We fly patrols over pipelines and coastline for clients, and we build and repair our own field kit. I need a hydrogen-powered VTOL fixed-wing surveillance drone: up from a clearing, a long patrol on the wing, back down on the same spot. Span is 4.4 m and payload 4.5 kg. That includes our usual camera, a 1.3 kg box of 96 × 104 × 92 mm that looks straight down. Our flight permission stops at 25 kg at take-off, payload included. I want four hours at about 25 m/s, full control up to 35 m/s, and three minutes of hover per flight in all. Our filling rigs give 350 bar.

It travels in a van, so no piece may be longer than 2 m, and the crew puts it together without tools. It lives outdoors, on mown grass and in light rain. One simple action by hand must make every propeller dead before anyone goes near it. Leaking gas mustn't collect inside. Our own technicians do the repairs, so a broken piece should be one they can swap.

We'll make 30 a year. Aim for €30,000 each without the camera, and keep special tooling for the whole project under €15,000. The work goes to a general prototype shop. It can't lay up carbon laminate, and its largest printer chamber is 380 × 380 × 280 mm. Tell me early if any of this doesn't fit together, the weight above all.

**Design reasoning**

**What the patrol asks for**

The parts add up to 24.3 kg with camera and wires, and 27.5 kg with the full payload. That is over the limit, but I size for it: 270 N of weight, 67 N per rotor with four. For gusts I take 3 g on the wing.

The 2.5 kg too much needs your decision now, before anything is released: may an outside shop lay up wing and booms in laminate, if a weight and cost sum bears it out, or will you seek permission for 27.5 kg, or fly with 2 kg of payload? Either figure must still make room for the contactor, longer legs and stronger servos that the check below asks for.

A pure multirotor is out. Hover takes about 88 A at 44.4 V, or 3.9 kW. Four hours of that is 15.6 kWh, far beyond any tank we could lift. Tilting two of the lift rotors for cruise would save the fifth motor. But those rotors would then run at about 9 N each, after being sized for 67 N in hover, and each tilt joint would have to hold full thrust. I choose four fixed lift rotors and one pusher, with no tilting joints.

**Gas for four hours, batteries for three minutes**

An 800 W air-cooled stack running flat out for four hours gives 3.2 kWh. At 50% efficiency that takes 192 g of hydrogen, or 8 litres at 350 bar. A 6.8 litre bottle lasts 3.4 hours. The 9 litre bottle, 186 mm across, lasts 4.5 hours and, with the batteries beside it, sets the pod's section: 278 wide and 207 deep.

The stack can't feed a hover, so two 12-cell batteries of 3.3 Ah lie beside the tank. Without the stack they carry 44 A each. Using 80% of the charge, that is 3.6 minutes.

**Splitting 4.4 m of wing**

Two half wings would be 2.2 m each, too long for the van. Three panels work: a centre wing of 1.80 m over its pins, and two outer wings of 1.53 m with their joiners. The joints fall at the booms, where the structure is thick anyway.

A 22 mm tube with a 20 mm bore carries the bending through each boom. At 3 g an outer wing lifts about 176 N, 0.64 m outboard of the joint's inner face. Less its own weight, that leaves about 93 N m. The tube's section modulus is 314 mm³, so the stress is about 295 MPa against a yield near 500 MPa in 7075-T6. Sprung sliders hold the panels on.

**Rotors around the wing**

The lift motors stand 1030 mm apart along each boom. With 670 mm propellers, 360 mm stays free between the discs. The wing with its fillets fills 296 mm of that.

The propellers hang below the booms. Above them, the boom would lie in each rear rotor's wash over at least 40 × 670 mm, 7.6% of the disc. The price is height: the blades turn only about 190 mm above the ground.

Each motor gives 103 N, 1.5 times its share of the weight. That takes about 2.9 N m, against a peak of 4. Hover takes about 1.9 N m, against 2.4 rated. The bell runs on two 15 × 24 × 5 ball bearings.

The pusher gives 1.5 N m at 6000 rpm, or 940 W, more than the stack can feed it. Its axis is 170 mm above the ground and its blades are 320 mm long, so an encoder must park them level before landing.

**Two ways to hold a motor**

In front the boom ends at the fairing, so a printed fairing can carry the motor through an aluminium plate. Its wall grows to 6 mm beside the openings. Full thrust puts some 6 MPa on its spigot; heat and vibration are to be tested.

At the rear the boom must continue to the tail, past a 90 mm motor. A milled 6061 bridge joins the two tubes over it. It is also the controller's heat sink. Nylon here would put the tail on a soft link.

**Boom to wing**

A tail at full control pulls 55 N, 1.046 m behind the joiner: about 57 N m, if I take all of it as twist. A rear rotor at full thrust gives 56 N m, and the lift rotors are off at 35 m/s. The inboard rear pin and the joiner, 85 mm apart, take this as 670 N. In the saddle's 14 mm wall that is 6 MPa of bearing pressure. Both loads at once would give 12 MPa, against some 45 that the nylon bears.

**Control surfaces**

An aileron needs 750 Pa × 0.02 m² × 0.03 m × 0.3 = 0.14 N m at 35 m/s. The servo is rated at 0.8.

The tails turn whole. Their pivot lies 5 mm ahead of the quarter chord, so 55 N asks for about 0.3 N m. If a tail stalls, the load moves some 27 mm behind the pivot and needs 1.5 N m, the servo's peak. The rated 0.8 N m would hold a stalled tail only up to 25 m/s, so by that speed the autopilot must narrow tail travel from 25° to 13°, a setting still to be made. At 35 m/s that still gives about the 55 N.

**Thirty a year without laminate**

- **Pod, fairings, saddles and joint ribs** are sintered PA12. Moulds for the shells alone would use up the tooling budget. The chamber splits the pod into nose, two shells, tail cone and cowl. The wing centre prints tilted by 15° to fit.
- **Wing and tail skins** are polycarbonate, vacuum-formed in ten simple hollow tools that leave the outside true. Spruce webs tie the wing skins together.
- **The other ribs and the flat frames** are laser-cut plywood.
- **Spars and booms** are 7075 tube, sawn, then drilled, reamed, turned or ground where they mate. Main and tail booms are 40 × 1 mm, front booms 40 × 2 mm. Rear thrust and tail load together would give 78 N m behind the saddle, or 67 MPa of some 500. Stress and fatigue at the joiner's 24 mm hole have to be worked out.
- **Motors, controllers, servos, tank, stack, autopilot, radio and sensors** are bought. The two circuit boards are our own.

**Gas, current and water**

The tank's bays have slots in the roof and inlets under the nose. A membrane vents the wing centre, and two sensors watch for leaks. Relief and purge gas leave through hoses. Foam behind the side grilles keeps rain off the stack.

Each motor has its own fused AWG12 pair, good for 38 A, against 22 A for a lift motor in hover and 25 A for the pusher in climb. Full thrust takes 41 A, but only for seconds. Motor current passes through two loops in one arming plug, so pulling it cuts all five motors. Harnesses run inside booms and wings to blind-mating connectors. A sleeve keeps the joiner off the wires in the boom.

**Putting it together, taking it apart**

In the shop, frames and cradles are bonded into the shells first. Converter, avionics and stack go in from the rear, then the rear frame and tail cone; batteries and tank go in from the nose. Ribs and webs are set on the spars before the skins close.

In the field, the booms latch to the centre wing, which goes on the pod with four thumb screws. Front booms and tails plug in with snap buttons and thumb screws, then the outer wings latch on. The arming plug goes in last. The centre wing's seven leads are plugged in by hand inside the bay, which is the slow step.

Nose, tail cone and camera tray come off by thumb screws. Lids, legs and servos need a screwdriver or key in the workshop.

**Check against the brief**

- Span 4.4 m: met, 4.39 m over the winglets.
- Take-off at 25 kg with 4.5 kg of payload: missed, at 27.5 kg. Within the permission, 2 kg of payload remains. This is the cost of working without laminate.
- Payload of 4.5 kg: missed within the permission, as above. Thrust and spars are sized for it, but the bay fits your camera, and other sensors must pass its 100 × 108 mm opening.
- Four hours at 25 m/s: to be tested. The gas lasts 4.5 hours at full stack output, if that runs at 50% and the tank is full at 15 °C, but that output only holds the speed if drag stays under about 18 N (some 700 W left for the pusher × 0.65 / 25 m/s), a lift-to-drag ratio of 15. The drag has to be summed before release.
- Full control up to 35 m/s: to be tested. Servo torque is enough short of a stall, but the inner wing is soft in twist and may flutter. Its flutter speed must be worked out, and as a gust can stall a tail even at 13°, the tails need servos with a peak above the 1.5 N m that this takes.
- Three minutes of hover: met by calculation for steady hover, 3.6. What climbs, gusts, cold and ageing take from that is to be tested.
- Filling at 350 bar: met, with the nose cover off.
- Pieces under 2 m: met, 1.80 m at most.
- No tools in the field: met.
- One action to make it dead before anyone goes near: missed in part. Pulling one plug cuts all five motors, but it sits on the pod's left side, about 0.6 m from the nearest lift propeller's circle, so someone must walk up while the propellers are parked but live. Before release the motor supply therefore needs a contactor, which the model that follows lacks, that a hand-held radio switch opens from out of their reach and that stays open while anyone handles the plug. How it proves itself open, yet can't drop out in flight, has to be worked out; its weight comes off the 2 kg of payload.
- No trapped gas: missed in the tail cone, whose highest way out lies some 30 mm below its roof. It needs a roof vent; the rest is to be tested.
- Light rain and sun: to be tested. Polycarbonate skins grow more than spruce, so their bonds must be worked out.
- Mown grass: missed. The lenses sit only 25 mm above the ground, and mown grass is often taller, so legs, skid and nose feet must be longer.
- Swappable pieces: met for covers, booms, tails, legs and outer wings. Bonded skins and frames are replaced as assemblies.
- €30,000 each and €15,000 of tooling: not costed. Printing, laser cutting, sawn tube and simple forming tools serve both. A priced list of parts and tools must settle them before release.

design.py (build123d, millimetres) builds the pieces and their assembly, and ends with product, the parts list, where each made piece names the folder of its shop programs. Its other words: bodies: what moves as one, the first standing still; joins: how the copies of a body hold; joints: a tree, each at 0 in the pose drawn; stops: copies that meet at the end of a range; loops: pins that close a linkage; springs: their two ends; order: each copy with the way it comes from, and how far; show: about six seconds of the product at work; yearly: how many are made in a year; spec: the ratings, loads, sizes and flows of such a product; drives: what moves each axis; tools: tool points with their payload; balances: it walks, flies, swims or balances; harnesses: wires and cables with their ends, holds and runs, cut to length. Part 1 of 4:

FILE: design.py
"""Hydrogen VTOL fixed-wing surveillance drone, 4.4 m span. +x is the right wing, +y is forward."""
import math
from functools import cache

from build123d import *


# ---- Wing: sizes in the wing's frame, whose XY is the chord plane
WING_Z, INCIDENCE = 225, 2.5
THICK, CAMBER, EDGE = 0.14, 0.025, 0.7  # thickness and camber by chord, half the trailing edge
BOOM_X, BOOM_Z, BOOM_D = 934, 236, 40
ROOT_X, STUB, TIP_X = 178, 75, 2090  # seams where formed skins meet printed pieces
INNER_X, OUTER_X = BOOM_X - STUB, BOOM_X + STUB
PLAN = [(ROOT_X, 133, -109), (INNER_X, 120, -103), (OUTER_X, 120, -103), (TIP_X, 60, -91)]  # x, leading edge, trailing edge
# x, leading edge, trailing edge, chord that sets the thickness, rise of the trailing edge
CENTRE_ROWS = [(0, 133, -256, 345, 27), (22, 133, -249, 343, 27), (44, 133, -229, 337, 26), (67, 133, -197, 324, 24), (89, 133, -167, 305, 22),
               (111, 133, -144, 282, 18), (133, 133, -128, 261, 11), (156, 133, -116, 247, 4), (ROOT_X, 133, -109, 242, 0)]
# beyond the wing's end: x, z, roll, leading edge, trailing edge, chord that sets the thickness
WINGLET_ROWS = [(0, 0, 0, 60, -91, 151), (22, 2, 11, 57, -91, 140), (43, 9, 27, 47, -92, 120), (62, 22, 39, 31, -94, 96), (81, 40, 45, 4, -98, 72), (103, 63, 47, -44, -103, 42)]
AILERON_X, HINGE_AT = 1414, 0.83

# ---- Pod. y, top z, top half width, chine half width, chine z, bilge half width, bilge z, belly half width, belly z, roundness
POD = (237, 101, 139, 167, 135, 91, 58, 30, 0)  # the belly's height and width
POD_TOP, BELLY_Z = POD[0], POD[7]
POD_REAR, POD_SPLIT, POD_FRONT, COWL_Y, SPINNER_Y = -275, 95, 374, -563, -654  # shell and cowl are split to fit the printer
NOSE_ROWS = [(POD_FRONT, *POD), (428, 235, 98, 135, 166, 131, 92, 56, 31, 0), (481, 231, 91, 126, 165, 120, 94, 52, 35, 0), (530, 222, 80, 110, 162, 103, 98, 45, 44, 0),
             (573, 208, 62, 87, 158, 79, 105, 34, 60, 0), (606, 186, 41, 58, 152, 53, 114, 22, 83, 0), (625, 156, 16, 23, 144, 21, 129, 9, 118, 0)]
PUSHER_Z = 170
CONE_ROWS = [(POD_REAR, *POD), (-347, 237, 95, 132, 168, 127, 96, 55, 36, 0.03), (-419, 236, 82, 118, 169, 111, 106, 48, 51, 0.15),
             (-491, 233, 66, 101, 170, 92, 119, 39, 71, 0.4), (COWL_Y, 227, 49, 81, 170, 71, 131, 30, 93, 0.7)]
COWL_ROWS = [CONE_ROWS[-1], (-608, 222, 37, 66, 170, 57, 138, 23, 108, 0.88), (SPINNER_Y + 2, 213, 23, 49, 170, 42, 145, 17, 124, 1)]
SPINNER = [(49, 0), (45, 20), (37, 46), (27, 70), (20, 76)]  # radius, distance aft
# y, half width, lowest z, highest z, fullness
CHIN_ROWS = [(-612, 14, 80, 93, 2), (-605, 32, 70, 99, 2.2), (-585, 47, 61, 106, 2.4), (-545, 53, 57, 112, 2.5), (-490, 52, 55, 116, 2.6), (-430, 46, 50, 116, 2.8), (-360, 36, 48, 110, 2.8)]
SKID_ROWS = [(12, -525, -549, 70), (30, -508, -541, 90), (66, -474, -530, 120)]  # z, leading edge, trailing edge, chord that sets the thickness; below it, rubber
NOSE_FOOT, NOSE_FOOT_AT = (20, 20, 8), (45, 328)  # rubber buffer: diameter, height, stud

# ---- Booms: sizes from the boom's axis
FRONT_Y, REAR_Y, BOOM_SEAM = 527, -503, 200
# from the motor's axis toward the wing: y, half width, lowest z, highest z, fullness
FRONT_ROWS = [(-105, 7, -6, 5, 2), (-101, 17, -12, 11, 2.2), (-89, 29, -17, 18, 2.6), (-66, 41, -21, 24, 3), (-34, 49, -22, 27, 3.2), (0, 51, -22, 27, 3.2), (36, 48, -22, 27, 3.2),
              (72, 41, -22, 26, 3.1), (108, 32, -21, 24, 2.7), (140, 24, -20, 21, 2.2), (168, 21, -20, 20, 2), (192, 20, -20, 20, 2)]
REAR_ROWS = [(-152, 21.6, -21.6, 21.6, 2), (-130, 22.4, -21.8, 21.8, 2.1), (-102, 30, -22, 23.5, 2.6), (-70, 44, -22, 26.5, 3.2), (-35, 53, -22, 28, 3.5), (0, 55, -22, 28, 3.5),
             (35, 52, -22, 28, 3.5), (70, 43, -22, 28, 3.3), (102, 30, -22, 25, 2.7), (130, 22.4, -21.8, 22.2, 2.1), (152, 21.6, -21.6, 21.6, 2)]
FILLET = (27, 28, 45, 18, 7)  # wing to boom: its reach, the growth of leading and trailing edge, the rise of trailing and leading edge
SLEEVE = [(20.9, -185), (22, -150), (22, 145), (20.9, 170)]  # radius, y
LEG_CANT = 4
LEG_ROWS = [(-28, 70, -42, 160), (-233.2, 46, -7, 90)]  # z, leading edge, trailing edge, chord that sets the thickness

# ---- Tails: sizes from the pivot, x along it
PIVOT_Y, TAIL_CANT, TAIL_SWEEP = -1006, 29, 3
TAIL_IN, TAIL_OUT, TAIL_LE, TAIL_TE, TAIL_DEPTH, TAIL_TIP = -212, 322, 32, -115, 128, 20
FLARE = (36, 54)  # growth of the leading edge toward the boom, and its reach
NOTCH, NOTCH_Y = 52, -12
STUB_ROWS = [(0, 54, -9, 9, 8), (22, 54, -9, 9, 5), (44, 50, -11, 11, 2.6), (62, 34, -14, 14, 2.6), (71, 28.6, -15.6, 15.6, 2.5), (80, 25, -17, 17, 2.4),
             (89, 22.6, -18.1, 18.1, 2.25), (98, 21, -19, 19, 2.1), (107, 20.3, -19.6, 19.6, 2), (116, 20, -20, 20, 2)]

SKIN_SHEET, TAIL_SHEET, DRAWN_TO = 1.2, 1, 0.9
SKIN, TAIL_SKIN, SHELL, PLY = SKIN_SHEET * DRAWN_TO, TAIL_SHEET * DRAWN_TO, 1.2, 3
FRONT_WALLS = [1.8, 1.8, 2, 3, 3.5, 5, 6, 5, 4, 4, 4]  # the front fairing carries its rotor: its wall at each row from the second, thickest beside lid and air slots
FRONT_WEBS, NACELLE_BORE = (3, 3, 8, 8), 26  # the webs from each of the plate's bosses to that wall; the way through its spigot
GLUE, BOND = 0.1, 0.19  # bond line on a seat, and on a formed skin
CORE, TAIL_CORE = SKIN + BOND, TAIL_SKIN + BOND

# ---- Wing structure, (y, z) in the wing's frame; the tubes stay under 0.6 of yield at 3 g, and when it is lifted by a wing tip
SPAR, SPAR_D, SPAR_WALL = (40, 5), 25, 2
JOINER_D, JOINER_PLAY, JOINER_IN, JOINER_SEAT, JOINER_END = 22, 0.1, 200, 205, 1330
OUTER_SPAR, OUTER_SPAR_D, OUTER_SPAR_WALL, TUBE_WALL = (17, 3.5), 16, 1.5, 1
LATCH, REAR_PIN, WING_PLUG = (0, 5), (-45, 4), (78, 3)
PIN_D, GROOVE_D, PIN_SEAT, JOINT_RIB, JOINT_FLANGE = 8, 5.5, 22, 4, 14
INNER_RIBS, OUTER_RIBS = (400, 630), (1165, 1322, 1585, 1830)
RIB_NAMES = dict(zip(INNER_RIBS + OUTER_RIBS, "ABCDEF"))
SPIGOT, TRIM, LEAD_IN, PIVOT_PLAY = 10, 8, 0.4, 0.06
TORQUE_BLOCK, SPAR_SEAT = (26, -58, 62), 40  # the end rib is solid from the rear pin to the spar: thickness, from y, to y
# Spruce webs tie the skins together in bays that don't buckle at 3 g. They are halved into the ribs, which they space and clock: y, from x, to x
WEBS = {**{f"Inner web {name}": (y, ROOT_X + SPIGOT + 0.2, INNER_X - TORQUE_BLOCK[0] - 0.3) for name, y in zip("ABCD", (58, 21, -14, -52))},
        "Outer web A": (56, 1034, 1500), "Outer web B": (4, 1034, 1850), "Outer web C": (-32, 1034, 1850)}
WEB_T, WEB_LAP, WEB_TENON = 2, 4, (7, 7)  # thickness; z of the halving; length and height of an inner web's tenons
NOSE_STRIPS = {"Inner nose strip": (7, 190, 842), "Outer nose strip": (4, 1026, 2076)}  # dowels that back the skins' front seam: diameter, from x, to x
SHIELD = [(0, 75), (55, 71), (100, 62), (111, 46), (98, 12), (70, -32), (36, -70), (0, -86)]
SHIELD_SCREWS, SHIELD_SEAT = [(72, 62), (-72, 62), (0, -76)], 1.6
CENTRE_TILT = -15  # the wing centre lies aslant in the printer, to fit its chamber
GNSS_AT, COMPASS, COMPASS_AT = (0, -15, 14), (16, 12, 6), (OUTER_RIBS[1] + PLY, 68, 3)  # the compasses lie far from the motors' current
ROOF_VENT, ROOF_VENT_AT = (19, 0.3), (0, 22)  # a membrane under the wing's highest point lets hydrogen out and keeps rain off the boards
NAV_LIGHT = (14, 55, 1.5)

# ---- Wing latch: a sprung slider drops into the groove of a pin; its two buttons show on top
LATCH_X, SLIDER_T, SLIDER_HALF, LATCH_TRAVEL = 48, 8, 22, 2
SLIDER_LEG, SLIDER_LOW, SLIDER_HEAD, SLIDER_TOP, BUTTON_GAP = 8, -1, 10, 14, 3
LATCH_FLOOR, LATCH_COVER, LATCH_SCREWS = -4.5, (26, 50, 2), [(9, 12), (-9, -12)]
SPRING_Y, SPRING_D, SPRING_WIRE, SPRING_SEAT, SPRING_FREE = 15, 5, 0.5, 3, 23
SPRING_FITTED, SPRING_HOLE = SLIDER_HEAD + SPRING_SEAT - LATCH_FLOOR, SPRING_D + 0.5
SLIDER_HOLE, SLIDER_EYE = PIN_D + 1.6, (LATCH[0], LATCH[1] + LATCH_TRAVEL)  # catches 1.2 deep; pressed to its stop, it clears the pin by 0.8 all round

# ---- Plugs at the field joints: width, height, length
POWER_PLUG, SIGNAL_PLUG, PLUG_NOSE, PLUG_FLOAT, PLUG_GAP = (28, 13, 16), (14, 8, 14), 6, 0.5, 0.5
CONE_PLUG_AT, NOSE_PLUG_AT = (113, POD_REAR + 3, 158), (-82, POD_FRONT - 3, 226)  # the covers plug in as they go on

# ---- Booms
BRIDGE, BRIDGE_SPIGOT, BRIDGE_BORE = [(20, -84), (35, -56), (35, 56), (20, 116)], 30, 34  # carries the boom over the rear motor: radius, y
BRIDGE_TOP, BRIDGE_RING, BRIDGE_CORNER = 24, 8, 6
BRIDGE_UNDERSIDE = [(-84, 116, -20), (-70, 100, -17), (-48, 48, 5)]  # from y, to y, z
BRIDGE_POCKET, BRIDGE_TROUGH, BRIDGE_FLOOR = [(16, -76), (30, -50), (30, 52), (16, 108)], 25, (-61, 86)  # half width, y; half width above the floor; the floor's ends
PEG_D, PEG_IN, FAIRING_PLAY = 4, 15, 0.5  # the rear fairing's pegs clock both tubes to the bridge; its ends clear the painted tubes as they flex
MAIN_END, TAIL_START, TAIL_SEAM = REAR_Y + BRIDGE[-1][1], REAR_Y + BRIDGE[0][1], PIVOT_Y + STUB_ROWS[-1][0]
FRONT_END, FRONT_BORE, STUB_BORE, BOOM_BORE = FRONT_Y - FRONT_ROWS[-1][0], 36, 34, BOOM_D - 2 * TUBE_WALL
BOOM_SPIGOT, BOOM_PLAY, NACELLE_SPIGOT, BUTTON_BACK, BUTTON_D, BUTTON_HOLE = 60, 0.2, 34, 12, 8, 8.3
CLAMP_BACK, CLAMP_HOLE, CLAMP_SEAT = 32, 4.2, 0.3  # a thumb screw draws each spigot against its tube
BULKHEAD_T, BULKHEAD_FLANGE, SCREW_HOLE, NACELLE_SCREW = 10, 1.5, 3, 17
SOCKET_DEPTH = BOOM_SPIGOT + BULKHEAD_FLANGE + PLUG_GAP
BULKHEAD_SCREW = SOCKET_DEPTH + BULKHEAD_T / 2
JOINER_HOLE, JOINER_SLEEVE, CABLE_HOLE = 24, 27, 20  # the sleeve reaches so far inboard of the boom's axis
TORQUE_WALL = 14  # the saddle's inboard wall passes the boom's twist to the end rib's pins and the joiner
TENON, LEG_SCREWS, FOOT_T = (10, -6, 48, -80), [(8, -44), (32, -66)], 3  # tenon: thickness, from y, to y, lowest z
DRAIN_D, LEG_DRAIN = 4, (0, 26)

# ---- Drives. Motor: bell, stator, stack, height of the bell, height to the propeller's seat, bearing (bore, outside, width), bolt circle, shaft (diameter, length)
LIFT_MOTOR = (90, 83, 18, 28, 40, (15, 24, 5), 40, (8, 10))
PUSHER_MOTOR = (60, 52, 30, 50, 55, (10, 19, 5), 30, (8, 44))
PROP_CIRCLE, HUB_D, HUB_BORE, CLAMP_T = 23, 34, 8.1, 2
LIFT_PROP, PUSHER_PROP = (670, 230, 56, 12), (640, 400, 43, 14)  # diameter, pitch, greatest chord, hub height
BLADE = [(0.03, 0.42, 0.34), (0.1, 0.5, 0.3), (0.2, 0.82, 0.15), (0.33, 1, 0.11), (0.5, 0.93, 0.09), (0.67, 0.76, 0.08), (0.83, 0.56, 0.08), (0.95, 0.38, 0.08), (1, 0.18, 0.1)]  # by radius: chord, thickness
PLATE_Z, PLATE_T, PLATE_SCREWS, PHASE_SLOT = 9, 3, [(18, -50), (-18, -50), (26, 52), (-26, 52)], -36
PLATE_NUT_Z, SHAFT_HOLE, PHASE_WINDOW = 3, 14, (26, 18, 6)
AIR_SLOT, AIR_SLOT_Y, AIR_SLOTS = (40, 6, 11), 80, 5  # length, width, pitch: cooling air enters under each controller, and leaves by the motor's bell
LID, LID_POSTS, LID_SEAT = (174, 72, 17), [(0, -54), (20.5, 59)], 19  # length, width, middle: the front fairings open by flush lids, the rear ones part in halves
ESC, ESC_Y, ESC_EARS, EAR_T, ESC_PADS = (32, 62, 10), 53, [(20, -19), (-20, 19)], 2, (-6.5, 6.5, -2, 0, 2)
FIREWALL_Y, FIREWALL_D, FIREWALL_T, FIREWALL_CIRCLE, FIREWALL_SLOT = -595, 96, 3, 80, 28
COWL_SCREWS, COWL_FLANGE = (70, 38), 2
BACKPLATE_D, BACKPLATE_T, SPACER, SPINNER_KEY = 90, 2, 16, 6
COOLER, COOLER_AT, COOLER_SCREWS = (52, 104, 3), (0, -385, 89), (-44, 44)
CONE_OUTLET, CONE_OUTLET_YS, CONE_OUTLET_X = (24, 50), (-316, -348, -380, -412), (88, 87, 84, 80)  # four more ways out for the stack's air on each lower facet

# ---- Servos and their links
SERVO, SERVO_AXIS, SERVO_FACE = (35, 35, 12), 9, 5  # case; the output from its front; the case from the horn's middle
SERVO_LUGS, SERVO_SEAT = [(SERVO_FACE + 4, -17), (SERVO_FACE - SERVO[0] - 4, -17)], -7
ARM, HORN_T, LINK_W, LINK_L, LINK_THREAD = 24, 2, 5, 18, 8
BALL_D = 5.5
LINK_X = (HORN_T + LINK_W) / 2
SERVO_WINDOW, SERVO_PLUG_ROOM = (-39, 14, -27, 11), (-26, -10, 22)  # the hatch has a tongue under the plug: from x, to x, to y
HORN_X, AILERON_SERVO, TAIL_SERVO = 1560, (120, -5), (46, 0)
AILERON_GAP, HINGE_GAP, AILERON_BEVEL, AILERON_RANGE, TAIL_RANGE = 2, 0.6, 24, 20, 25
HORN_SLOT, TAPE_W, TAPE_T = (-20, -6, -2.5), 14, 0.3  # slot: from y, to y, floor
TAIL_SPAR_D, TAIL_RIBS, TAIL_SLOT, HORN_PLATE = 10, (-135, 190), (-78, -48), (12, 50, 0.8, -63)  # plate: width, length, thickness, middle
BUSH, STUB_HALF = (12, 12, 15), NOTCH - 1.3  # bush: outside, length, flange

# ---- In the pod
WING_BAY, BAY_Z = (-112, 140), 212
WING_PINS, WING_PIN_Z, LUG_X, PIN_HEAD_X = (-52, 70), 197, (88, 100), 128
RING_TS, RING_DEPTH, STRINGER_T = (3, 4), 20, 1.6  # a ring under each pair of wing screws
FRAME_YS, WING_FRAME_Y, REAR_FRAME_Y = (178, 318), 101, -259.5
REAR_FRAME_SCREWS = [(127, 100), (-127, 100), (118, 190), (-118, 190)]
STRAP, STRAP_HOLES, STRAP_PAD, STRAP_XS = (10, 30, 3), 8.5, 1.8, (60, 24)  # cover straps: x on top, x on the belly
GRILLE, GRILLE_AT, GRILLE_WINDOW, GRILLE_SLOTS, GRILLE_SCREWS = (190, 60, 1.5), (-169, 135), (170, 46), 5, (120, 53)
GRILLE_DEPTH, FILTER_T = 3, 3
BEACON_Y = -306
TANK_D, TANK_Y, TANK_L, TANK_Z, TANK_DOME, TANK_NECK = 186, 107, 445, 132, 68, 12
CRADLE_YS, CRADLE_W, CRADLE_ARC, CRADLE_T, PAD_T, WEBBING = (215, 340), 32, 50, 3, 2, (20, 1)
KEEPER_GAP, REGULATOR_TURN, REGULATOR_PORTS, BUCKLE_TURN = 3, -43, (30, 18), -38  # the gap takes the tank's scatter and its growth when full; ports: reach, height
DOME_STOP, DOME_GAP, STOP_RIB, BATTERY_STOP_ZS = 55, 2, 2.5, (116, 146)  # the nose's ribs stop tank and batteries: from the tank's axis, clear of its dome
STOP_BAR, STOP_WEB, STOP_TENON, STOP_TENON_X = (260, 22), 16, 20, 110  # the tank's rear stop: length, height; depth of the web behind it
BATTERY, BATTERY_AT, BATTERY_TRAY, BATTERY_STRAP_Y = (32, 240, 62), (113, 172, 100), (0.8, 212, 22, 1), 370  # tray: thickness, length, height, bend radius
BATTERY_PLUG_Z, BATTERY_STOP = 146, (9, 112, 172)  # each battery plugs in as it slides home; the stop: thickness, from z, to z
STACK, STACK_AT, STACK_FEET = (196, 100, 140), (0, -202, 74), (84, 64)
BUFFER, BUFFER_STUD, STACK_SEAT, BATTERY_PAD = 15, 10, 3.5, 1
CONVERTER, CONVERTER_AT, CONVERTER_FEET = (104, 56, 24), (0, -110, 34), (88, 40)
TRAY, TRAY_AT, TRAY_POSTS = (230, 216, 1.5), (0, -32, 137), [(x, y) for y in (60, -126) for x in (84, -84)]
TRAY_SLOTS, STANDOFF, STANDOFF_D = [(92, 0), (-92, 0)], 8, 4.2
POWER_BOARD, POWER_BOARD_Y, SIGNAL_BOARD, SIGNAL_BOARD_Y, BOARD_INSET = (140, 80, 2), 0, (130, 84, 1.6), -92, 4.5
BUS_VOLTS, LIFT_AMPS, PUSHER_AMPS, CONVERTER_AMPS = 50, 22, 25, 18  # without end, at the batteries' 44.4 V: hover with the full payload, climb
SERVO_AMPS, SERVO_PEAK_AMPS = 0.6, 1.15
AUTOPILOT, AUTOPILOT_AT, RADIO, RADIO_AT = (42, 84, 22), (92, -70), (42, 70, 18), (-92, -72)
CAMERA, CAMERA_Y, CAMERA_FEET, LENSES = (96, 104, 92), 12, (80, 88), [(0, 22, 48), (0, -28, 34)]
SENSOR_TRAY, SENSOR_SCREWS, CAMERA_SOCKET = (112, 144, 2), (70, 126), (-35, -18, 50)
ARMING_AT, ARMING_BODY, AERIAL_AT = (24, 148), (26, 24), (272, 66)
PITOT_AT, PITOT_TUBE, PITOT_BODY = (-50, 595, 120), (6, 140), (14, 8)  # its seat; diameter, length. It reaches past the air that the nose slows most
LEAK_SENSOR, LEAK_AT, NOSE_LEAK_AT = (24, 18, 10), (-40, -134), (564, 193)
ROOF_SLOT, ROOF_SLOT_YS, NOSE_INLET = (18, 5), (165, 252, 345), (16, 572, 10)  # each bay of the tank's room vents at its roof; inlets: x, y, diameter
RELIEF_AT, RELIEF_D, RELIEF_PORT = (346, 70), 14, 10
SWITCH_AT, SWITCH_D, SWITCH_TRAVEL, PURGE_AT = (-14, 152), 16, 1.5, (-92, 46)

# ---- Frames that things are placed in
WING = Location((0, 0, WING_Z), (INCIDENCE, 0, 0))
WING_ON_BOOM = Pos(0, 0, -BOOM_Z) * WING
SIDES = {"right": 1, "left": -1}
BOTH = (1, -1)
OVER = Rot(0, 180, 0)
ALONG_X, ALONG_Y = Rot(0, 90, 0), Rot(-90, 0, 0)
ACROSS_X, ACROSS_Y = Plane.YZ.location, Plane.XZ.location
TANK = Pos(0, TANK_Y, TANK_Z) * ALONG_Y
PITOT = Pos(*PITOT_AT) * ALONG_Y
REGULATOR = TANK * Pos(0, 0, TANK_L + TANK_NECK) * Rot(0, 0, REGULATOR_TURN)
CONE_JOINT, NOSE_JOINT = Pos(*CONE_PLUG_AT) * ACROSS_Y * Rot(0, 0, 90), Pos(*NOSE_PLUG_AT) * ALONG_Y  # z points from socket to plug
BATTERY_JOINTS = [Pos(s * BATTERY_AT[0], BATTERY_AT[1], BATTERY_PLUG_Z) * ALONG_Y * Rot(0, 0, 90) for s in BOTH]


def boom_at(side, y=0, z=0):
    return Pos(side * BOOM_X, y, BOOM_Z + z)


def stub_at(side):
    return boom_at(side, PIVOT_Y) * Rot(0, -side * TAIL_CANT, 0)


def tail_at(side):
    return stub_at(side) * Rot(0, 0, -side * TAIL_SWEEP)


def leg_at(side):
    return boom_at(side) * Rot(0, side * LEG_CANT, 0)


def rolled(side):
    """Takes a piece that is alike above and below over to the left side."""
    return Rot(0, 90 - 90 * side, 0)


def grid(size):
    return [(sx * size[0] / 2, sy * size[1] / 2) for sy in BOTH for sx in BOTH]


def bolt_circle(d):
    return grid((d / math.sqrt(2),) * 2)


def board_holes(size):
    return grid([v - 2 * BOARD_INSET for v in size[:2]])


def facing(way):
    return ACROSS_X * rolled(way)


def rod_length(servo):
    return servo[0] - 2 * (LINK_L - LINK_THREAD)


# ---------------------------------------------------------------- shapes that the pieces are cut from
def block(x0, x1, y0, y1, z0, z1):
    return Solid.make_box(abs(x1 - x0), abs(y1 - y0), abs(z1 - z0), Plane((min(x0, x1), min(y0, y1), min(z0, z1))))


def rod(a, b, d):
    way = Vector(b) - Vector(a)
    return Solid.make_cylinder(d / 2, way.length, Plane(a, z_dir=way))


def spline(points):
    return Edge.make_spline([Vector(p) for p in points], parameters=list(range(len(points))))


def lines(*points):
    return [Edge.make_line(a, b) for a, b in zip(points, points[1:])]


def edges_at(x):
    """The wing's leading and trailing edge at x."""
    a, b = PLAN[:2] if x <= INNER_X + 20 else PLAN[2:] if x >= OUTER_X - 20 else PLAN[1:3]
    return tuple(p + (q - p) * (x - a[0]) / (b[0] - a[0]) for p, q in zip(a[1:], b[1:]))


def foil_z(u, depth, side, camber=CAMBER):
    """Height of the upper (1) or lower (-1) face at the share u of the chord: a NACA four-digit section."""
    half = 5 * THICK * depth * (0.2969 * u ** 0.5 - 0.126 * u - 0.3516 * u ** 2 + 0.2843 * u ** 3 - 0.1036 * u ** 4) + EDGE * u
    return side * half + 4 * camber * depth * u * (1 - u)


def wing_z(x, y, side):
    le, te = edges_at(x)
    return foil_z((le - y) / (le - te), le - te, side)


def foil_points(le, te, side, wall=0, depth=None, rise=0, nose_rise=0, camber=CAMBER, to=1, count=14):
    """(y, z) along one face from the leading edge to the share 'to' of the chord, wall inside it."""
    def at(k):
        u = to * (1 - math.cos(math.pi * k / count / 2))
        return le - u * (le - te), foil_z(u, depth or le - te, side if k >= 0 else -side, camber) + rise * u + nose_rise * (1 - u)
    points = []
    for k in range(count + 1):
        (y, z), (y0, z0), (y1, z1) = at(k), at(k - 0.01), at(k + 0.01)
        step = side * wall / math.hypot(y1 - y0, z1 - z0)
        points.append((y - step * (z1 - z0), z + step * (y1 - y0)))
    return points


def foil(x, le, te, **form):
    """A whole section across X."""
    points = [(x, *p) for p in foil_points(le, te, 1, **form)[::-1] + foil_points(le, te, -1, **form)[1:]]
    return Wire([spline(points), *lines(points[-1], points[0])])


def half_foil(x, le, te, side, skirt, **form):
    """One face of a section, carried on past the chord plane by a drafted skirt."""
    points = [(x, *p) for p in foil_points(le, te, side, **form)]
    nose, end = points[0], points[-1]
    return Wire([spline(points), *lines(end, (x, end[1] - skirt / 15, -side * skirt), (x, nose[1] + skirt / 15, -side * skirt), nose)])


def wing_half(x0, x1, side, wall=0, skirt=3):
    return Solid.make_loft([half_foil(x, *edges_at(x), side, skirt, wall=wall) for x in (x0, x1)], ruled=True)


def wing_core(x0, x1, wall, to):
    return Solid.make_loft([foil(x, *edges_at(x), wall=wall, to=to) for x in (x0, x1)], ruled=True)


def tail_edges(x):
    return TAIL_LE + FLARE[0] * math.exp(-(x / FLARE[1]) ** 2), TAIL_TE


def tail_stations():
    return [TAIL_IN - TRIM + (TAIL_OUT - TAIL_IN + 2 * TRIM) * k / 24 for k in range(25)]


def tail_half(side, wall=0, skirt=3):
    return Solid.make_loft([half_foil(x, *tail_edges(x), side, skirt, wall=wall, depth=TAIL_DEPTH, camber=0) for x in tail_stations()])


@cache
def centre_body(wall=0, to=1):
    rows = [(-r[0], *r[1:]) for r in CENTRE_ROWS[:0:-1]] + CENTRE_ROWS
    return Solid.make_loft([foil(x, le, te, depth=depth, rise=rise, wall=wall, to=to) for x, le, te, depth, rise in rows])


def winglet_body(rows, wall=0, to=1):
    return Solid.make_loft([Pos(x, 0, z) * Rot(0, -roll, 0) * foil(0, le, te, depth=depth, wall=wall, to=to) for x, z, roll, le, te, depth in rows])


@cache
def saddle_body(wall=0, to=1):
    """The wing where it swells into the boom; x from the boom's axis."""
    le, te = edges_at(BOOM_X)
    reach, ahead, behind, rise, nose_rise = FILLET
    swell = [(x, math.exp(-(x / reach) ** 2)) for x in (STUB * k / 6 for k in range(-6, 7))]
    return Solid.make_loft([foil(x, le + ahead * g, te - behind * g, depth=le - te, rise=rise * g, nose_rise=nose_rise * g, camber=CAMBER * (1 - 1.3 * g), wall=wall, to=to) for x, g in swell])


def fin(rows, wall=0, to=1):
    """An upright streamlined strut."""
    return Solid.make_loft([Rot(0, -90, 0) * foil(z, le, te - (le - te) / 6, depth=depth, camber=0, wall=wall, to=to * 6 / 7) for z, le, te, depth in rows])


def oval(y, half, low, high, full):
    """A section across Y: an ellipse at a fullness of 2, squarer above."""
    points = []
    for k in range(32):
        c, s = math.sin(k * math.pi / 16), -math.cos(k * math.pi / 16)
        r = (abs(c) ** full + abs(s) ** full) ** (-1 / full)
        points.append(Vector(half * r * c, y, (low + high) / 2 + (high - low) / 2 * r * s))
    return Wire([Edge.make_spline(points, periodic=True, parameters=list(range(33)))])


def fairing(rows, wall=0):
    """Wall is one thickness, or a list with one for each row."""
    sections, walls = [], wall if isinstance(wall, list) else [wall] * len(rows)
    for k, (y, half, low, high, full) in enumerate(rows):
        a, b = rows[max(k - 1, 0)], rows[min(k + 1, len(rows) - 1)]
        side, under, over = (walls[k] * math.hypot(1, (b[i] - a[i]) / (b[0] - a[0])) for i in (1, 2, 3))
        sections.append(oval(y, half - side, low + under, high - over, full))
    return Solid.make_loft(sections)


def pod_corners(row, wall=0):
    """The eight corners (x, z) of a pod section, clockwise from the top right, wall inside it."""
    top, top_half, chine, chine_z, bilge, bilge_z, belly, belly_z = row[:8]
    right = [Vector(top_half, top), Vector(chine, chine_z), Vector(bilge, bilge_z), Vector(belly, belly_z)]
    ring = right + [Vector(-p.X, p.Y) for p in right[::-1]]
    inward = [Vector((b - a).Y, -(b - a).X).normalized() for a, b in zip(ring, ring[1:] + ring[:1])]
    moved = [p + (inward[k - 1] + inward[k]) * (wall / (1 + inward[k - 1].dot(inward[k]))) for k, p in enumerate(ring)]
    return [(p.X, p.Y) for p in moved]


def pod_section(y, row, wall=0):
    """Eight facets, which swell to arcs with the row's roundness."""
    ring = [Vector(x, y, z) for x, z in pod_corners(row, wall)]
    facets = []
    for a, b in zip(ring, ring[1:] + ring[:1]):
        half, radius, out = (b - a).length / 2, row[2] - wall, Vector(-(b - a).Z, 0, (b - a).X).normalized()
        swell = lambda t: row[8] * (math.sqrt(radius ** 2 - (half * t) ** 2) - math.sqrt(radius ** 2 - half ** 2))
        facets.append(spline([(a + b) / 2 + (b - a) * (t / 2) + out * swell(t) for t in (-1, -0.5, 0, 0.5, 1)]))
    return Wire(facets)


def pod_loft(rows, wall=0):
    sections = []
    for k, row in enumerate(rows):
        a, b = rows[max(k - 1, 0)], rows[min(k + 1, len(rows) - 1)]
        sections.append(pod_section(row[0], row[1:], wall * math.hypot(1, (b[3] - a[3]) / (b[0] - a[0]))))
    return Solid.make_loft(sections)


def pod_prism(y0, y1, wall=0):
    return Solid.extrude(Face(Wire.make_polygon([(x, y0, z) for x, z in pod_corners(POD, wall)])), (0, y1 - y0, 0))


def facet_at(side, facet, y, z):
    """On the pod's upper (0), side (1) or lower (2) facet: x lengthwise, z outward."""
    (x0, z0), (x1, z1) = pod_corners(POD)[facet:facet + 2]
    return Plane((side * (x0 + (x1 - x0) * (z - z0) / (z1 - z0)), y, z), x_dir=(0, 1, 0), z_dir=(side * (z0 - z1), 0, x1 - x0)).location


def hinge_point(x, u=HINGE_AT, side=1):
    le, te = edges_at(abs(x))
    return Vector(x, le - u * (le - te), foil_z(u, le - te, side))


def hinge_at(side=1):
    """On the aileron's hinge line at its horn, in the wing's frame."""
    way = (hinge_point(side * TIP_X) - hinge_point(side * AILERON_X)) * side
    return Plane(hinge_point(side * HORN_X), x_dir=way, z_dir=way.cross(Vector(0, 1, 0))).location


def aileron_slope():
    chord = hinge_point(HORN_X) - hinge_point(HORN_X, 1)
    return math.degrees(math.atan2(chord.Z, chord.Y))


def aileron_section(x):
    """The aileron's corners (y, z) at the wing's x, from the hinge line, with its upper face level."""
    chord, depth = (hinge_point(x) - hinge_point(x, 1)).length, 0.86 * (hinge_point(x).Z - hinge_point(x, side=-1).Z)
    return [(-HINGE_GAP, 0), (-chord, 0), (-chord, -2 * EDGE), (-HINGE_GAP - depth * math.tan(math.radians(AILERON_BEVEL + aileron_slope())), -depth * 0.92)]


def tail_z(y):
    le, te = tail_edges(0)
    return foil_z((le - y) / (le - te), TAIL_DEPTH, 1, 0)


def horn_plate_at():
    y = HORN_PLATE[3]
    return Pos(0, y, tail_z(y) + GLUE / 2) * Rot(math.degrees(math.atan((tail_z(y + 1) - tail_z(y - 1)) / 2)), 0, 0)


@cache
def shield_z(x, y):
    return max(point.Z for point, _ in centre_body().find_intersection_points(Axis((x, y, 0), (0, 0, 1))))


def shield_prism(grow=0):
    half, middle = max(x for x, _ in SHIELD), (SHIELD[0][1] + SHIELD[-1][1]) / 2
    ring = SHIELD + [(-x, y) for x, y in SHIELD[-2:0:-1]]
    points = [Vector(x * (1 + grow / half), middle + (y - middle) * (1 + grow / (SHIELD[0][1] - middle)), 16) for x, y in ring]
    return Solid.extrude(Face(Wire([Edge.make_spline(points, periodic=True)])), (0, 0, 50))


def lid_prism(grow=0):
    length, width, middle = LID
    with BuildPart() as prism:
        with BuildSketch(Plane((0, middle, PLATE_Z))):
            SlotOverall(length + 2 * grow, width + 2 * grow, rotation=90)
        extrude(amount=40)
    return prism.part


def along_x(x0, x1, at, d):
    return rod((x0, *at), (x1, *at), d)


def along_y(y0, y1, d, x=0, z=0):
    return rod((x, y0, z), (x, y1, z), d)


def upright(z0, z1, at, d):
    return rod((*at, z0), (*at, z1), d)


def plug_room(x0, x1, plug, grow=GLUE):
    y, z = WING_PLUG
    return block(x0, x1, y - plug[0] / 2 - grow, y + plug[0] / 2 + grow, z - plug[1] / 2 - grow, z + plug[1] / 2 + grow)


def plug_block(plug, z0, z1, grow=GLUE):
    return block(-plug[0] / 2 - grow, plug[0] / 2 + grow, -plug[1] / 2 - grow, plug[1] / 2 + grow, z0, z1)


def servo_outline(grow=0):
    (x0, x1, y0, y1), (a, b, tongue) = SERVO_WINDOW, SERVO_PLUG_ROOM
    with BuildSketch() as outline:
        with Locations(((x0 + x1) / 2, (y0 + y1) / 2)):
            Rectangle(x1 - x0 + 2 * grow, y1 - y0 + 2 * grow)
        with Locations(((a + b) / 2, 0)):
            Rectangle(b - a + 2 * grow, 2 * (tongue + grow))
        fillet(outline.vertices(), 3 + min(grow, 2))
    return outline.sketch


def servo_window(grow=0, top=-3):
    with BuildPart() as window:
        extrude(Pos(0, 0, top) * servo_outline(grow), -25)
    return window.part


def servo_room():
    """What a servo, its lugs, arm, lead and screws take up; open below."""
    x0, x1, y0, y1 = SERVO_FACE - SERVO[0] - 0.3, SERVO_FACE + 0.3, SERVO_AXIS - SERVO[1] - 0.3, SERVO_AXIS + 0.3
    return [block(x0, x1, y0, y1, -25, SERVO[2] / 2 + 0.3), block(x0 - 8, x1 + 8, -22.3, -11.7, -25, 1), block(0, x1 + 5, -8, 8, -25, 6),
            block(*SERVO_PLUG_ROOM[:2], 0, SERVO_PLUG_ROOM[2] - 1, -25, 4.5), *(upright(0, 7.5, at, 1.8) for at in SERVO_LUGS)]


def aileron_servo_at():
    return hinge_at() * Pos(0, *AILERON_SERVO)


def cut(*shapes):
    for shape in shapes:
        add(shape, mode=Mode.SUBTRACT)


def join(*shapes):
    for shape in shapes:
        add(shape)


def handed(make):
    """The piece as drawn is the right one; side -1 gives its mirror image."""
    right = cache(make)
    return lambda side, *sizes: right(*sizes) if side > 0 else mirror(right(*sizes), Plane.YZ)


# ---------------------------------------------------------------- wing
def web_mortises(end, grow=GLUE):
    """For the inner webs' tenons at the wing centre (0) or the end rib (1)."""
    length, high = WEB_TENON
    return [block(xs[end] - length - 1, xs[end] + length + 1, y - WEB_T / 2 - grow, y + WEB_T / 2 + grow, WEB_LAP - high / 2 - grow, WEB_LAP + high / 2 + grow)
            for y, *xs in WEBS.values() if xs[1] < BOOM_X]


def make_wing_centre():
    """The wing's middle: it closes the pod's bay, runs out aft in a tongue, and hangs the pod on four lugs."""
    to_wing = WING.inverse()
    cap = to_wing * (pod_prism(*WING_BAY) & block(-200, 200, -200, 200, BAY_Z, 300))
    cap_room = to_wing * (pod_prism(WING_BAY[0] + 1.5, WING_BAY[1] - 1.5, 1.5) & block(-200, 200, -200, 200, BAY_Z - 5, 300))
    ribs = [block(s * (LUG_X[1] - 4), s * LUG_X[1], -300, 200, -40, 60) for s in BOTH] + [block(s * (ROOT_X - 3), s * 200, -300, 200, -40, 60) for s in BOTH]
    posts = [block(0, 200, y - 3, y + 3, -30, 30) for y, _, x1 in WEBS.values() if x1 < BOOM_X]
    spigot = wing_core(ROOT_X - 1, ROOT_X + SPIGOT, CORE + GLUE, 0.93) - (wing_core(ROOT_X, ROOT_X + SPIGOT + 1, CORE + 3, 0.8) - along_x(0, 200, SPAR, SPAR_D + 10) - posts) - web_mortises(0)
    with BuildPart() as centre:
        join(centre_body(), cap)
        cut(centre_body(SHELL, 0.93) + cap_room - ribs - to_wing * pod_prism(-300, WING_BAY[0] + 1.2, -0.4 - SHELL))
        cut(to_wing * pod_prism(-300, WING_BAY[0] - 0.05, -0.4))
        cut(to_wing * along_y(WING_BAY[1] - 2, WING_BAY[1] + 1, TANK_D, 0, TANK_Z))  # the front wall arches over the tank's dome
        join(spigot, spigot.mirror(Plane.YZ))
        join((centre_body(0.6, 0.95) & (shield_prism(4) - shield_prism(-7))) - centre_body(3, 0.85))  # ledge under the aerial cover
        join(*(upright(shield_z(*at) - 9, shield_z(*at) - 2, at, 11) for at in SHIELD_SCREWS))
        cut(shield_prism(0.3) - centre_body(SHELL + 0.15, 0.92))
        cut(*(upright(shield_z(*at) - SHIELD_SEAT - 1.4, 60, at, 9) for at in SHIELD_SCREWS), *(upright(shield_z(*at) - 10, 60, at, 1.8) for at in SHIELD_SCREWS))
        join(block(-LUG_X[1] + 1, LUG_X[1] - 1, GNSS_AT[1] - 18, GNSS_AT[1] + 18, GNSS_AT[2] - 2, GNSS_AT[2]))
        for s in BOTH:
            join(along_x(s * (LUG_X[1] - 2), s * (ROOT_X - 1), SPAR, SPAR_D + 3))
            for y in WING_PINS:
                join(to_wing * block(s * LUG_X[0], s * (LUG_X[1] - 0.2), y - 9, y + 9, WING_PIN_Z - 8, BAY_Z + 8))
                cut(to_wing * along_x(s * 80, s * 110, (y, WING_PIN_Z), 6))
            cut(along_x(s * 90, s * 200, WING_PLUG, 19), along_x(s * 170, s * 200, (3, 5), 14))
    with BuildPart() as aslant:
        add(centre.part, rotation=(CENTRE_TILT, 0, 0))
        cut(Rot(CENTRE_TILT, 0, 0) * along_x(-200, 200, SPAR, SPAR_D + 2 * GLUE))
    return aslant.part


def roof_vent_at():
    return Pos(*ROOF_VENT_AT, round(shield_z(*ROOF_VENT_AT) - 2.6, 1))


def make_aerial_cover():
    with BuildPart() as cover:
        add(centre_body() & shield_prism())
        cut(centre_body(SHELL, 0.93) - [upright(shield_z(*at) - SHIELD_SEAT - 1.4, 60, at, 8) for at in SHIELD_SCREWS] - roof_vent_at() * upright(0, 9, (0, 0), ROOF_VENT[0] + 2))
        cut(*(roof_vent_at() * upright(0, 9, at, 2) for at in bolt_circle(7)))
        cut(*(upright(shield_z(*at) - SHIELD_SEAT, 60, at, 5) for at in SHIELD_SCREWS), *(upright(0, 60, at, 2.5) for at in SHIELD_SCREWS))
    return cover.part


def wing_skin(x0, x1, face):
    with BuildPart() as skin:
        add(wing_half(x0 + 2 * GLUE, x1 - 2 * GLUE, face))
        cut(block(x0, x1, -200, 200, face * BOND / 2, -face * 20), wing_half(x0 - 5, x1 + 5, face, SKIN))
    return skin.part


@handed
def make_inner_skin(face):
    return wing_skin(ROOT_X, INNER_X, face)


def cove_y():
    return round(hinge_point(AILERON_X).Y + HINGE_GAP, 1)


def aileron_bay():
    with BuildSketch() as bay:
        with Locations((AILERON_X, cove_y())):
            RectangleRounded(TIP_X - AILERON_X + 8, 44, 2, align=(Align.MIN, Align.MAX))
    return bay.sketch


def servo_hatch():
    return Pos(*tuple(aileron_servo_at().position)[:2]) * servo_outline(0.4)


@handed
def make_outer_skin(face):
    with BuildPart() as skin:
        add(wing_skin(OUTER_X, TIP_X, face))
        extrude(aileron_bay(), 30, both=True, mode=Mode.SUBTRACT)
        for x in (AILERON_X, TIP_X):  # the routed edge is deburred on its inside
            with BuildSketch(Plane.YZ.offset(x)):
                with Locations((cove_y(), wing_z(x, cove_y(), face) - face * SKIN)):
                    RegularPolygon(0.35, 4)
        loft(ruled=True, mode=Mode.SUBTRACT)
        if face < 0:
            extrude(servo_hatch(), -30, mode=Mode.SUBTRACT)
    return skin.part


def cable_way(x):
    """Middle (y, z) and diameter of a rib's cable hole."""
    return (WING_PLUG, 17) if x < BOOM_X else ((round(edges_at(x)[0] - 17), 1.5), 9)


def make_rib(x):
    le, te = edges_at(x + PLY)
    with BuildPart() as rib:
        with BuildSketch():
            add(Face(ACROSS_X.inverse() * foil(0, le, te, wall=CORE, to=0.93 if x < AILERON_X else (le - cove_y() - PLY - GLUE) / (le - te))))
            tubes = [(SPAR, SPAR_D)] if x < BOOM_X else [(OUTER_SPAR, OUTER_SPAR_D)] + [(SPAR, JOINER_D - JOINER_PLAY)] * (x < JOINER_END)
            for at, d in tubes + [cable_way(x)]:
                with Locations(at):
                    Circle(d / 2 + GLUE, mode=Mode.SUBTRACT)
            for y, x0, x1 in WEBS.values():
                if x0 < x < x1:
                    with Locations((y, WEB_LAP)):
                        Rectangle(WEB_T + 2 * GLUE, 30, align=(Align.CENTER, Align.MIN), mode=Mode.SUBTRACT)
            strip = next(d for d, x0, x1 in NOSE_STRIPS.values() if x0 < x < x1)
            with Locations((round(le - CORE - strip - 0.5, 1), 0)):
                Rectangle(20, 40, align=(Align.MIN, Align.CENTER), mode=Mode.SUBTRACT)
        extrude(amount=PLY, dir=(0, 0, 1))
    return rib.part


def make_web(name):
    y, x0, x1 = WEBS[name]
    ribs = [x for x in RIB_NAMES if x0 < x < x1]
    edge = lambda x, face: (x, face * (min(face * wing_z(x, y + s * WEB_T / 2, face) for s in BOTH) - CORE))
    with BuildPart() as web:
        with BuildSketch():
            Polygon(*[edge(x, -1) for x in (x0, *ribs, x1)], *[edge(x, 1) for x in (x1, *ribs[::-1], x0)], align=None)
            for x in ribs:
                with Locations((x + PLY + GLUE, WEB_LAP + GLUE)):
                    Rectangle(PLY * (2 if RIB_NAMES[x] == "D" else 1) + 2 * GLUE, 30, align=Align.MAX, mode=Mode.SUBTRACT)
            if x1 < BOOM_X:
                with Locations((x0, WEB_LAP), (x1, WEB_LAP)):
                    Rectangle(2 * WEB_TENON[0], WEB_TENON[1])
        extrude(amount=WEB_T / 2, both=True)
    return web.part


def nose_strip_ends(name, side=1):
    d, *ends = NOSE_STRIPS[name]
    back = SKIN + 0.17 + d / 2
    return [Vector(side * x, edges_at(x)[0] - back, 1.5 * CAMBER * back) for x in ends]


def make_nose_strip(name):
    d, x0, x1 = NOSE_STRIPS[name]
    return turned((d / 2, 0), (d / 2, x1 - x0))


def make_rear_web():
    """Closes the wing ahead of the aileron."""
    ends = (AILERON_X - 30, TIP_X - SPIGOT - 1)
    with BuildPart() as web:
        with BuildSketch():
            Polygon(*[(x, wing_z(x, cove_y(), -1) + CORE) for x in ends], *[(x, wing_z(x, cove_y(), 1) - CORE) for x in ends[::-1]], align=None)
        extrude(amount=PLY)
    return web.part


def joint_rib(x, way, plug, tubes, solids=(), rooms=()):
    """A rib at a field joint, with seats for the latch pin, the rear pin and the plug."""
    with BuildPart() as rib:
        add(wing_core(*sorted((x, x + way * JOINT_FLANGE)), CORE, 0.93))
        cut(wing_core(*sorted((x + way * JOINT_RIB, x + way * 15)), CORE + 2, 0.8) - [along_x(x, x + way * 20, at, d + 6) for at, d in tubes])
        join(*solids)
        for at in (LATCH, REAR_PIN):
            join(along_x(x, x + way * (PIN_SEAT + 2), at, PIN_D + 5))
            cut(along_x(x, x + way * PIN_SEAT, at, PIN_D + GLUE), along_x(x, x + way * 30, at, 4))
        join(plug_room(x, x + way * 12, plug, 2))
        cut(plug_room(x, x + way * 20, plug), *(along_x(x, x + way * 50, at, d + 2 * GLUE) for at, d in tubes), *rooms)
    return rib.part


@handed
def make_end_rib():
    x, (thick, y0, y1) = INNER_X - GLUE, TORQUE_BLOCK
    solid = wing_core(x - SPAR_SEAT, x - 1, CORE + 0.3, 0.9) & (block(x - thick, x, y0, y1, -30, 30) + along_x(x - SPAR_SEAT, x, SPAR, SPAR_D + 6))
    return joint_rib(x, -1, POWER_PLUG, [(SPAR, SPAR_D)], [solid], [*web_mortises(1), along_x(x - thick, x - JOINT_RIB, (-28, WEB_LAP), 11)])


@handed
def make_root_rib():
    return joint_rib(OUTER_X + GLUE, 1, SIGNAL_PLUG, [(SPAR, JOINER_D - JOINER_PLAY), (OUTER_SPAR, OUTER_SPAR_D)])


@handed
def make_winglet():
    with BuildPart() as tip:
        add(winglet_body(WINGLET_ROWS))
        join(Pos(-TIP_X, 0, 0) * wing_core(TIP_X - SPIGOT, TIP_X + 1, CORE, 0.8))
        cut(winglet_body(WINGLET_ROWS[:-1], SHELL, 0.85) - block(-5, 3, -200, 200, -50, 50) - block(NAV_LIGHT[0] - 7, NAV_LIGHT[0] + 7, NAV_LIGHT[1] - 9, 99, -20, 20) - block(58, 99, -5, 99, 0, 99))
        cut(along_x(-SPIGOT, 1, OUTER_SPAR, OUTER_SPAR_D + 2 * GLUE), along_x(-SPIGOT, 6, (33, 2.5), 11.5), along_x(-SPIGOT, 6, (-15, 4), 10))
        cut(along_y(NAV_LIGHT[1] - 12, 99, 7.2, NAV_LIGHT[0], NAV_LIGHT[2]))
    return tip.part


def tube(d, bore, length):
    with BuildPart() as piece:
        with BuildSketch():
            Circle(d / 2)
            Circle(bore / 2, mode=Mode.SUBTRACT)
        extrude(amount=length)
    return piece.part


def make_centre_spar():
    length = 2 * INNER_X - 2
    with BuildPart() as spar:
        add(tube(SPAR_D, SPAR_D - 2 * SPAR_WALL, length))
        cut(upright(0, JOINER_SEAT, (0, 0), JOINER_D), upright(length - JOINER_SEAT, length, (0, 0), JOINER_D))  # reamed
    return spar.part


def make_wing_joiner():
    with BuildPart() as joiner:
        add(tube(JOINER_D - JOINER_PLAY, JOINER_D - 2 * TUBE_WALL, JOINER_END - INNER_X + JOINER_IN))
        chamfer(joiner.edges().group_by(Axis.Z)[0].sort_by(SortBy.LENGTH)[-1], LEAD_IN)
    return joiner.part


def make_outer_spar():
    return tube(OUTER_SPAR_D, OUTER_SPAR_D - 2 * OUTER_SPAR_WALL, TIP_X - OUTER_X - 1)


def horn_slot():
    with BuildSketch() as slot:
        with Locations((0, (HORN_SLOT[0] + HORN_SLOT[1]) / 2)):
            SlotCenterToCenter(HORN_SLOT[1] - HORN_SLOT[0], HORN_T + 2 * GLUE, rotation=90)
    return slot.sketch


@handed
def make_aileron():
    with BuildPart() as aileron:
        for x in (AILERON_X + AILERON_GAP, TIP_X - AILERON_GAP):
            with BuildSketch(Plane.YZ.offset(x - HORN_X)):
                Polygon(*aileron_section(x), align=None)
        loft(ruled=True)
        extrude(Pos(0, 0, HORN_SLOT[2]) * horn_slot(), -15, mode=Mode.SUBTRACT)
    return aileron.part

def make_aileron_horn():
    slope = math.radians(aileron_slope())
    root = [(y * math.cos(slope) - z * math.sin(slope), y * math.sin(slope) + z * math.cos(slope))
            for y, z in ((HORN_SLOT[1], -11), (HORN_SLOT[1], HORN_SLOT[2] - GLUE), (HORN_SLOT[0], HORN_SLOT[2] - GLUE), (HORN_SLOT[0], -8))]
    return horn(root + [(-3, -ARM - 2.6), (4, -ARM)])


def horn(outline):
    with BuildPart() as piece:
        with BuildSketch():
            Polygon(*outline, align=None)
            with Locations((0, -ARM)):
                Circle(4.5)
                Circle(1, mode=Mode.SUBTRACT)  # M2
        extrude(amount=HORN_T)
    return piece.part


def make_hinge_tape():
    with BuildPart() as tape:
        with BuildSketch():
            Rectangle(TIP_X - AILERON_X - 4 * AILERON_GAP, TAPE_W)
        extrude(amount=TAPE_T)
    return tape.part


@handed
def make_servo_frame():
    at = aileron_servo_at()
    with BuildPart() as frame:
        join(at * servo_window(3, 3), *(at * upright(0, 9, lug, 8) for lug in SERVO_LUGS))
        add(wing_core(HORN_X - 60, HORN_X + 30, CORE, 0.9), mode=Mode.INTERSECT)
        cut(*(at * room for room in servo_room()[:3] + servo_room()[4:]), at * servo_window(0.3, -4), at * block(*SERVO_PLUG_ROOM[:2], 0, SERVO_PLUG_ROOM[2] - 1, -25, 9), at * block(-45, 20, SERVO_WINDOW[3] + 2, 30, -3, 9))
        cut(along_x(HORN_X - 60, HORN_X + 30, OUTER_SPAR, OUTER_SPAR_D + 2 * GLUE))
    return frame.part


def servo_cover(body, at, top):
    """A flush hatch whose two posts clamp the servo's lugs."""
    with BuildPart() as cover:
        join(at * servo_window(0, top), *(at * upright(-20, -1, lug, 7.4) for lug in SERVO_LUGS))
        add(body, mode=Mode.INTERSECT)
        cut(at * block(SERVO_FACE, SERVO_FACE + 4, -11, 12, -30, 0))
        cut(*(at * upright(-30, 0, lug, 2.5) for lug in SERVO_LUGS), *(at * upright(-30, SERVO_SEAT, lug, 4.8) for lug in SERVO_LUGS))
    return cover.part


@handed
def make_wing_servo_cover():
    return servo_cover(wing_core(HORN_X - 60, HORN_X + 30, 0, 1), aileron_servo_at(), -10.5)


# ---------------------------------------------------------------- wing latch
def latch_pin_profile():
    """(radius, z) from the bonded end to the nose; z = 0 is the rib's face."""
    r, groove = PIN_D / 2, STUB - LATCH_X + GLUE
    near, far = groove - SLIDER_T / 2 - 0.3, groove + SLIDER_T / 2 + 0.3
    keys = [p for z in (-17, -9) for p in ((r, z), (r - 0.6, z), (r - 0.6, z + 2), (r, z + 2))]
    return [(r, -PIN_SEAT), *keys, (r, near), (GROOVE_D / 2, near), (GROOVE_D / 2, far), (r, far), (r, far + 2), (2, far + 9)]


def make_latch_pin():
    profile = latch_pin_profile()
    with BuildPart() as pin:
        with BuildSketch(Plane.XZ):
            Polygon((0, profile[0][1]), *profile, (0, profile[-1][1]), align=None)
        revolve()
    return pin.part


def slider_outline():
    """Corners (y, z, radius), anticlockwise."""
    top = lambda y: round(wing_z(BOOM_X, y, 1) + LATCH_TRAVEL, 1)
    front = lambda s: [(s * SLIDER_LEG, SLIDER_LOW, 2), (s * SLIDER_LEG, SLIDER_HEAD, 2.2), (s * SLIDER_HALF, SLIDER_HEAD, 0.5),
                       (s * SLIDER_HALF, top(s * SLIDER_HALF), 1.5), (s * BUTTON_GAP, top(s * BUTTON_GAP), 1.5), (s * BUTTON_GAP, SLIDER_TOP, 2.2)]
    return front(1) + front(-1)[::-1]


def make_latch_slider():
    with BuildPart() as slider:
        with BuildSketch() as outline:
            Polygon(*[c[:2] for c in slider_outline()], align=None)
            for y, z, r in slider_outline():
                fillet(outline.vertices().sort_by_distance((y, z, 0))[0], r)
            with Locations(SLIDER_EYE):
                Circle(SLIDER_HOLE / 2, mode=Mode.SUBTRACT)
        extrude(amount=SLIDER_T)
        cut(*(along_y(SLIDER_HEAD - 1, SLIDER_HEAD + SPRING_SEAT, SPRING_HOLE, s * SPRING_Y, SLIDER_T / 2) for s in BOTH))
    return slider.part


def make_latch_spring():
    return tube(SPRING_D, SPRING_D - 2 * SPRING_WIRE, SPRING_FITTED)


def make_latch_cover():
    with BuildPart() as cover:
        with BuildSketch():
            RectangleRounded(*LATCH_COVER[:2], 3)
            with Locations(*LATCH_SCREWS):
                Circle(1.25, mode=Mode.SUBTRACT)
        extrude(amount=-LATCH_COVER[2])
        join(*(upright(0, 8, (0, s * SPRING_Y), 3.4) for s in BOTH), block(-3, 3, -5, 5, 0, SLIDER_LOW - LATCH_TRAVEL - LATCH_FLOOR))  # spring guides, stop
    return cover.part


# ---------------------------------------------------------------- booms
@handed
def make_saddle():
    """Where boom and wing cross: a latch on each side, the leg's root below."""
    latches = [block(s * (LATCH_X - 15), s * (LATCH_X + 15), -27, 27, -30, 2) for s in BOTH] + [block(s * (LATCH_X - 6), s * (LATCH_X + 6), -24.5, 24.5, 0, 40) for s in BOTH]
    seats = [along_x(s * 30, s * STUB, LATCH, 13) for s in BOTH] + [along_x(s * 54, s * STUB, REAR_PIN, 12) for s in BOTH]
    seats += [along_x(-STUB, STUB, SPAR, JOINER_HOLE + 2.4), plug_room(-STUB, -STUB + 12, POWER_PLUG, 2), plug_room(STUB - 12, STUB, SIGNAL_PLUG, 2)]
    seats.append(block(-STUB, -STUB + TORQUE_WALL, TORQUE_BLOCK[1], SPAR[0], -30, 30))
    with BuildPart() as hollow:
        add(saddle_body(1.4, 0.88) & block(-STUB + 3, STUB - 3, -200, 200, -50, 50))
        cut(*latches, *seats)
    with BuildPart() as saddle:
        with BuildSketch():
            Polygon((0, SLEEVE[0][1]), *SLEEVE, (0, SLEEVE[-1][1]), align=None)
        revolve(axis=Axis.Y)
        join(WING_ON_BOOM * saddle_body(), WING_ON_BOOM * along_x(-45, 45, SPAR, JOINER_HOLE + 3))
        cut(WING_ON_BOOM * hollow.part - along_y(-200, 200, BOOM_D + 3.4))
        z, le, te, depth = LEG_ROWS[0]
        root = fin([(z, le, te, depth), (z + 6, le + 4, te - 5, depth + 14), (z + 14, le + 22, te - 30, depth + 56)])
        join(Rot(0, LEG_CANT, 0) * root, Rot(0, LEG_CANT, 0) * block(-TENON[0] / 2, TENON[0] / 2, *TENON[1:], z + 1))
        cut(*(Rot(0, LEG_CANT, 0) * along_x(-9, 9, at, 2.4) for at in LEG_SCREWS), along_y(-200, 200, BOOM_D + 2 * GLUE))
        rooms = [along_x(-STUB, STUB, SPAR, JOINER_D + 0.2), along_x(-JOINER_SLEEVE, STUB, SPAR, JOINER_HOLE), along_x(-30, 30, WING_PLUG, CABLE_HOLE),
                 plug_room(-STUB, -STUB + 18, POWER_PLUG), plug_room(STUB - 18, STUB, SIGNAL_PLUG)]
        for s in BOTH:
            x0, x1, half = s * (LATCH_X - SLIDER_T / 2 - 0.15), s * (LATCH_X + SLIDER_T / 2 + 0.15), SLIDER_HALF + 0.2
            bridge = block(-99, 99, -BUTTON_GAP + 0.2, BUTTON_GAP - 0.2, SLIDER_TOP, 50)
            rooms += [block(x0, x1, -half, half, -30, 40) - bridge.fillet(2.3, bridge.edges().filter_by(Axis.X))]
            rooms += [Pos(s * LATCH_X, 0, 0) * block(-LATCH_COVER[0] / 2 - 0.3, LATCH_COVER[0] / 2 + 0.3, -LATCH_COVER[1] / 2 - 0.3, LATCH_COVER[1] / 2 + 0.3, -30, LATCH_FLOOR)]
            rooms += [upright(-9, 3, (s * LATCH_X + x, y), 1.8) for x, y in LATCH_SCREWS]
            rooms += [along_x(s * 28, s * STUB, LATCH, PIN_D + 0.3), along_x(s * 52, s * STUB, REAR_PIN, PIN_D + 0.2), along_x(s * 66, s * STUB, (-63, 3.5), 6), along_x(s * (STUB - TORQUE_WALL - 1), s * STUB, (17, 8), 9)]
        cut(*(WING_ON_BOOM * room for room in rooms))
        cut(upright(-10, -30, (0, BOOM_SEAM - CLAMP_BACK), 18), upright(-10, -30, (0, BOOM_SEAM - BULKHEAD_SCREW), 7))  # the screws' heads bear on the tube
    return saddle.part


def make_joiner_sleeve():
    """Lines the joiner's way across the boom, so that it meets no wire; it also clocks the boom in its saddle."""
    return tube(JOINER_HOLE - GLUE, JOINER_D + 0.2, JOINER_SLEEVE + STUB)


def boom_holes():
    """(y, z) and diameter of the holes across the main boom tube."""
    return [(tuple(round(v, 2) for v in (WING_ON_BOOM * Pos(0, *at)).position)[1:], d) for at, d in ((SPAR, JOINER_HOLE), (WING_PLUG, CABLE_HOLE))]


def mouth_holes():
    """Under a boom tube's mouth, for the clamp screw and the bulkhead's screw: distance from the mouth, diameter."""
    return [(CLAMP_BACK, CLAMP_HOLE), (BULKHEAD_SCREW, SCREW_HOLE)]
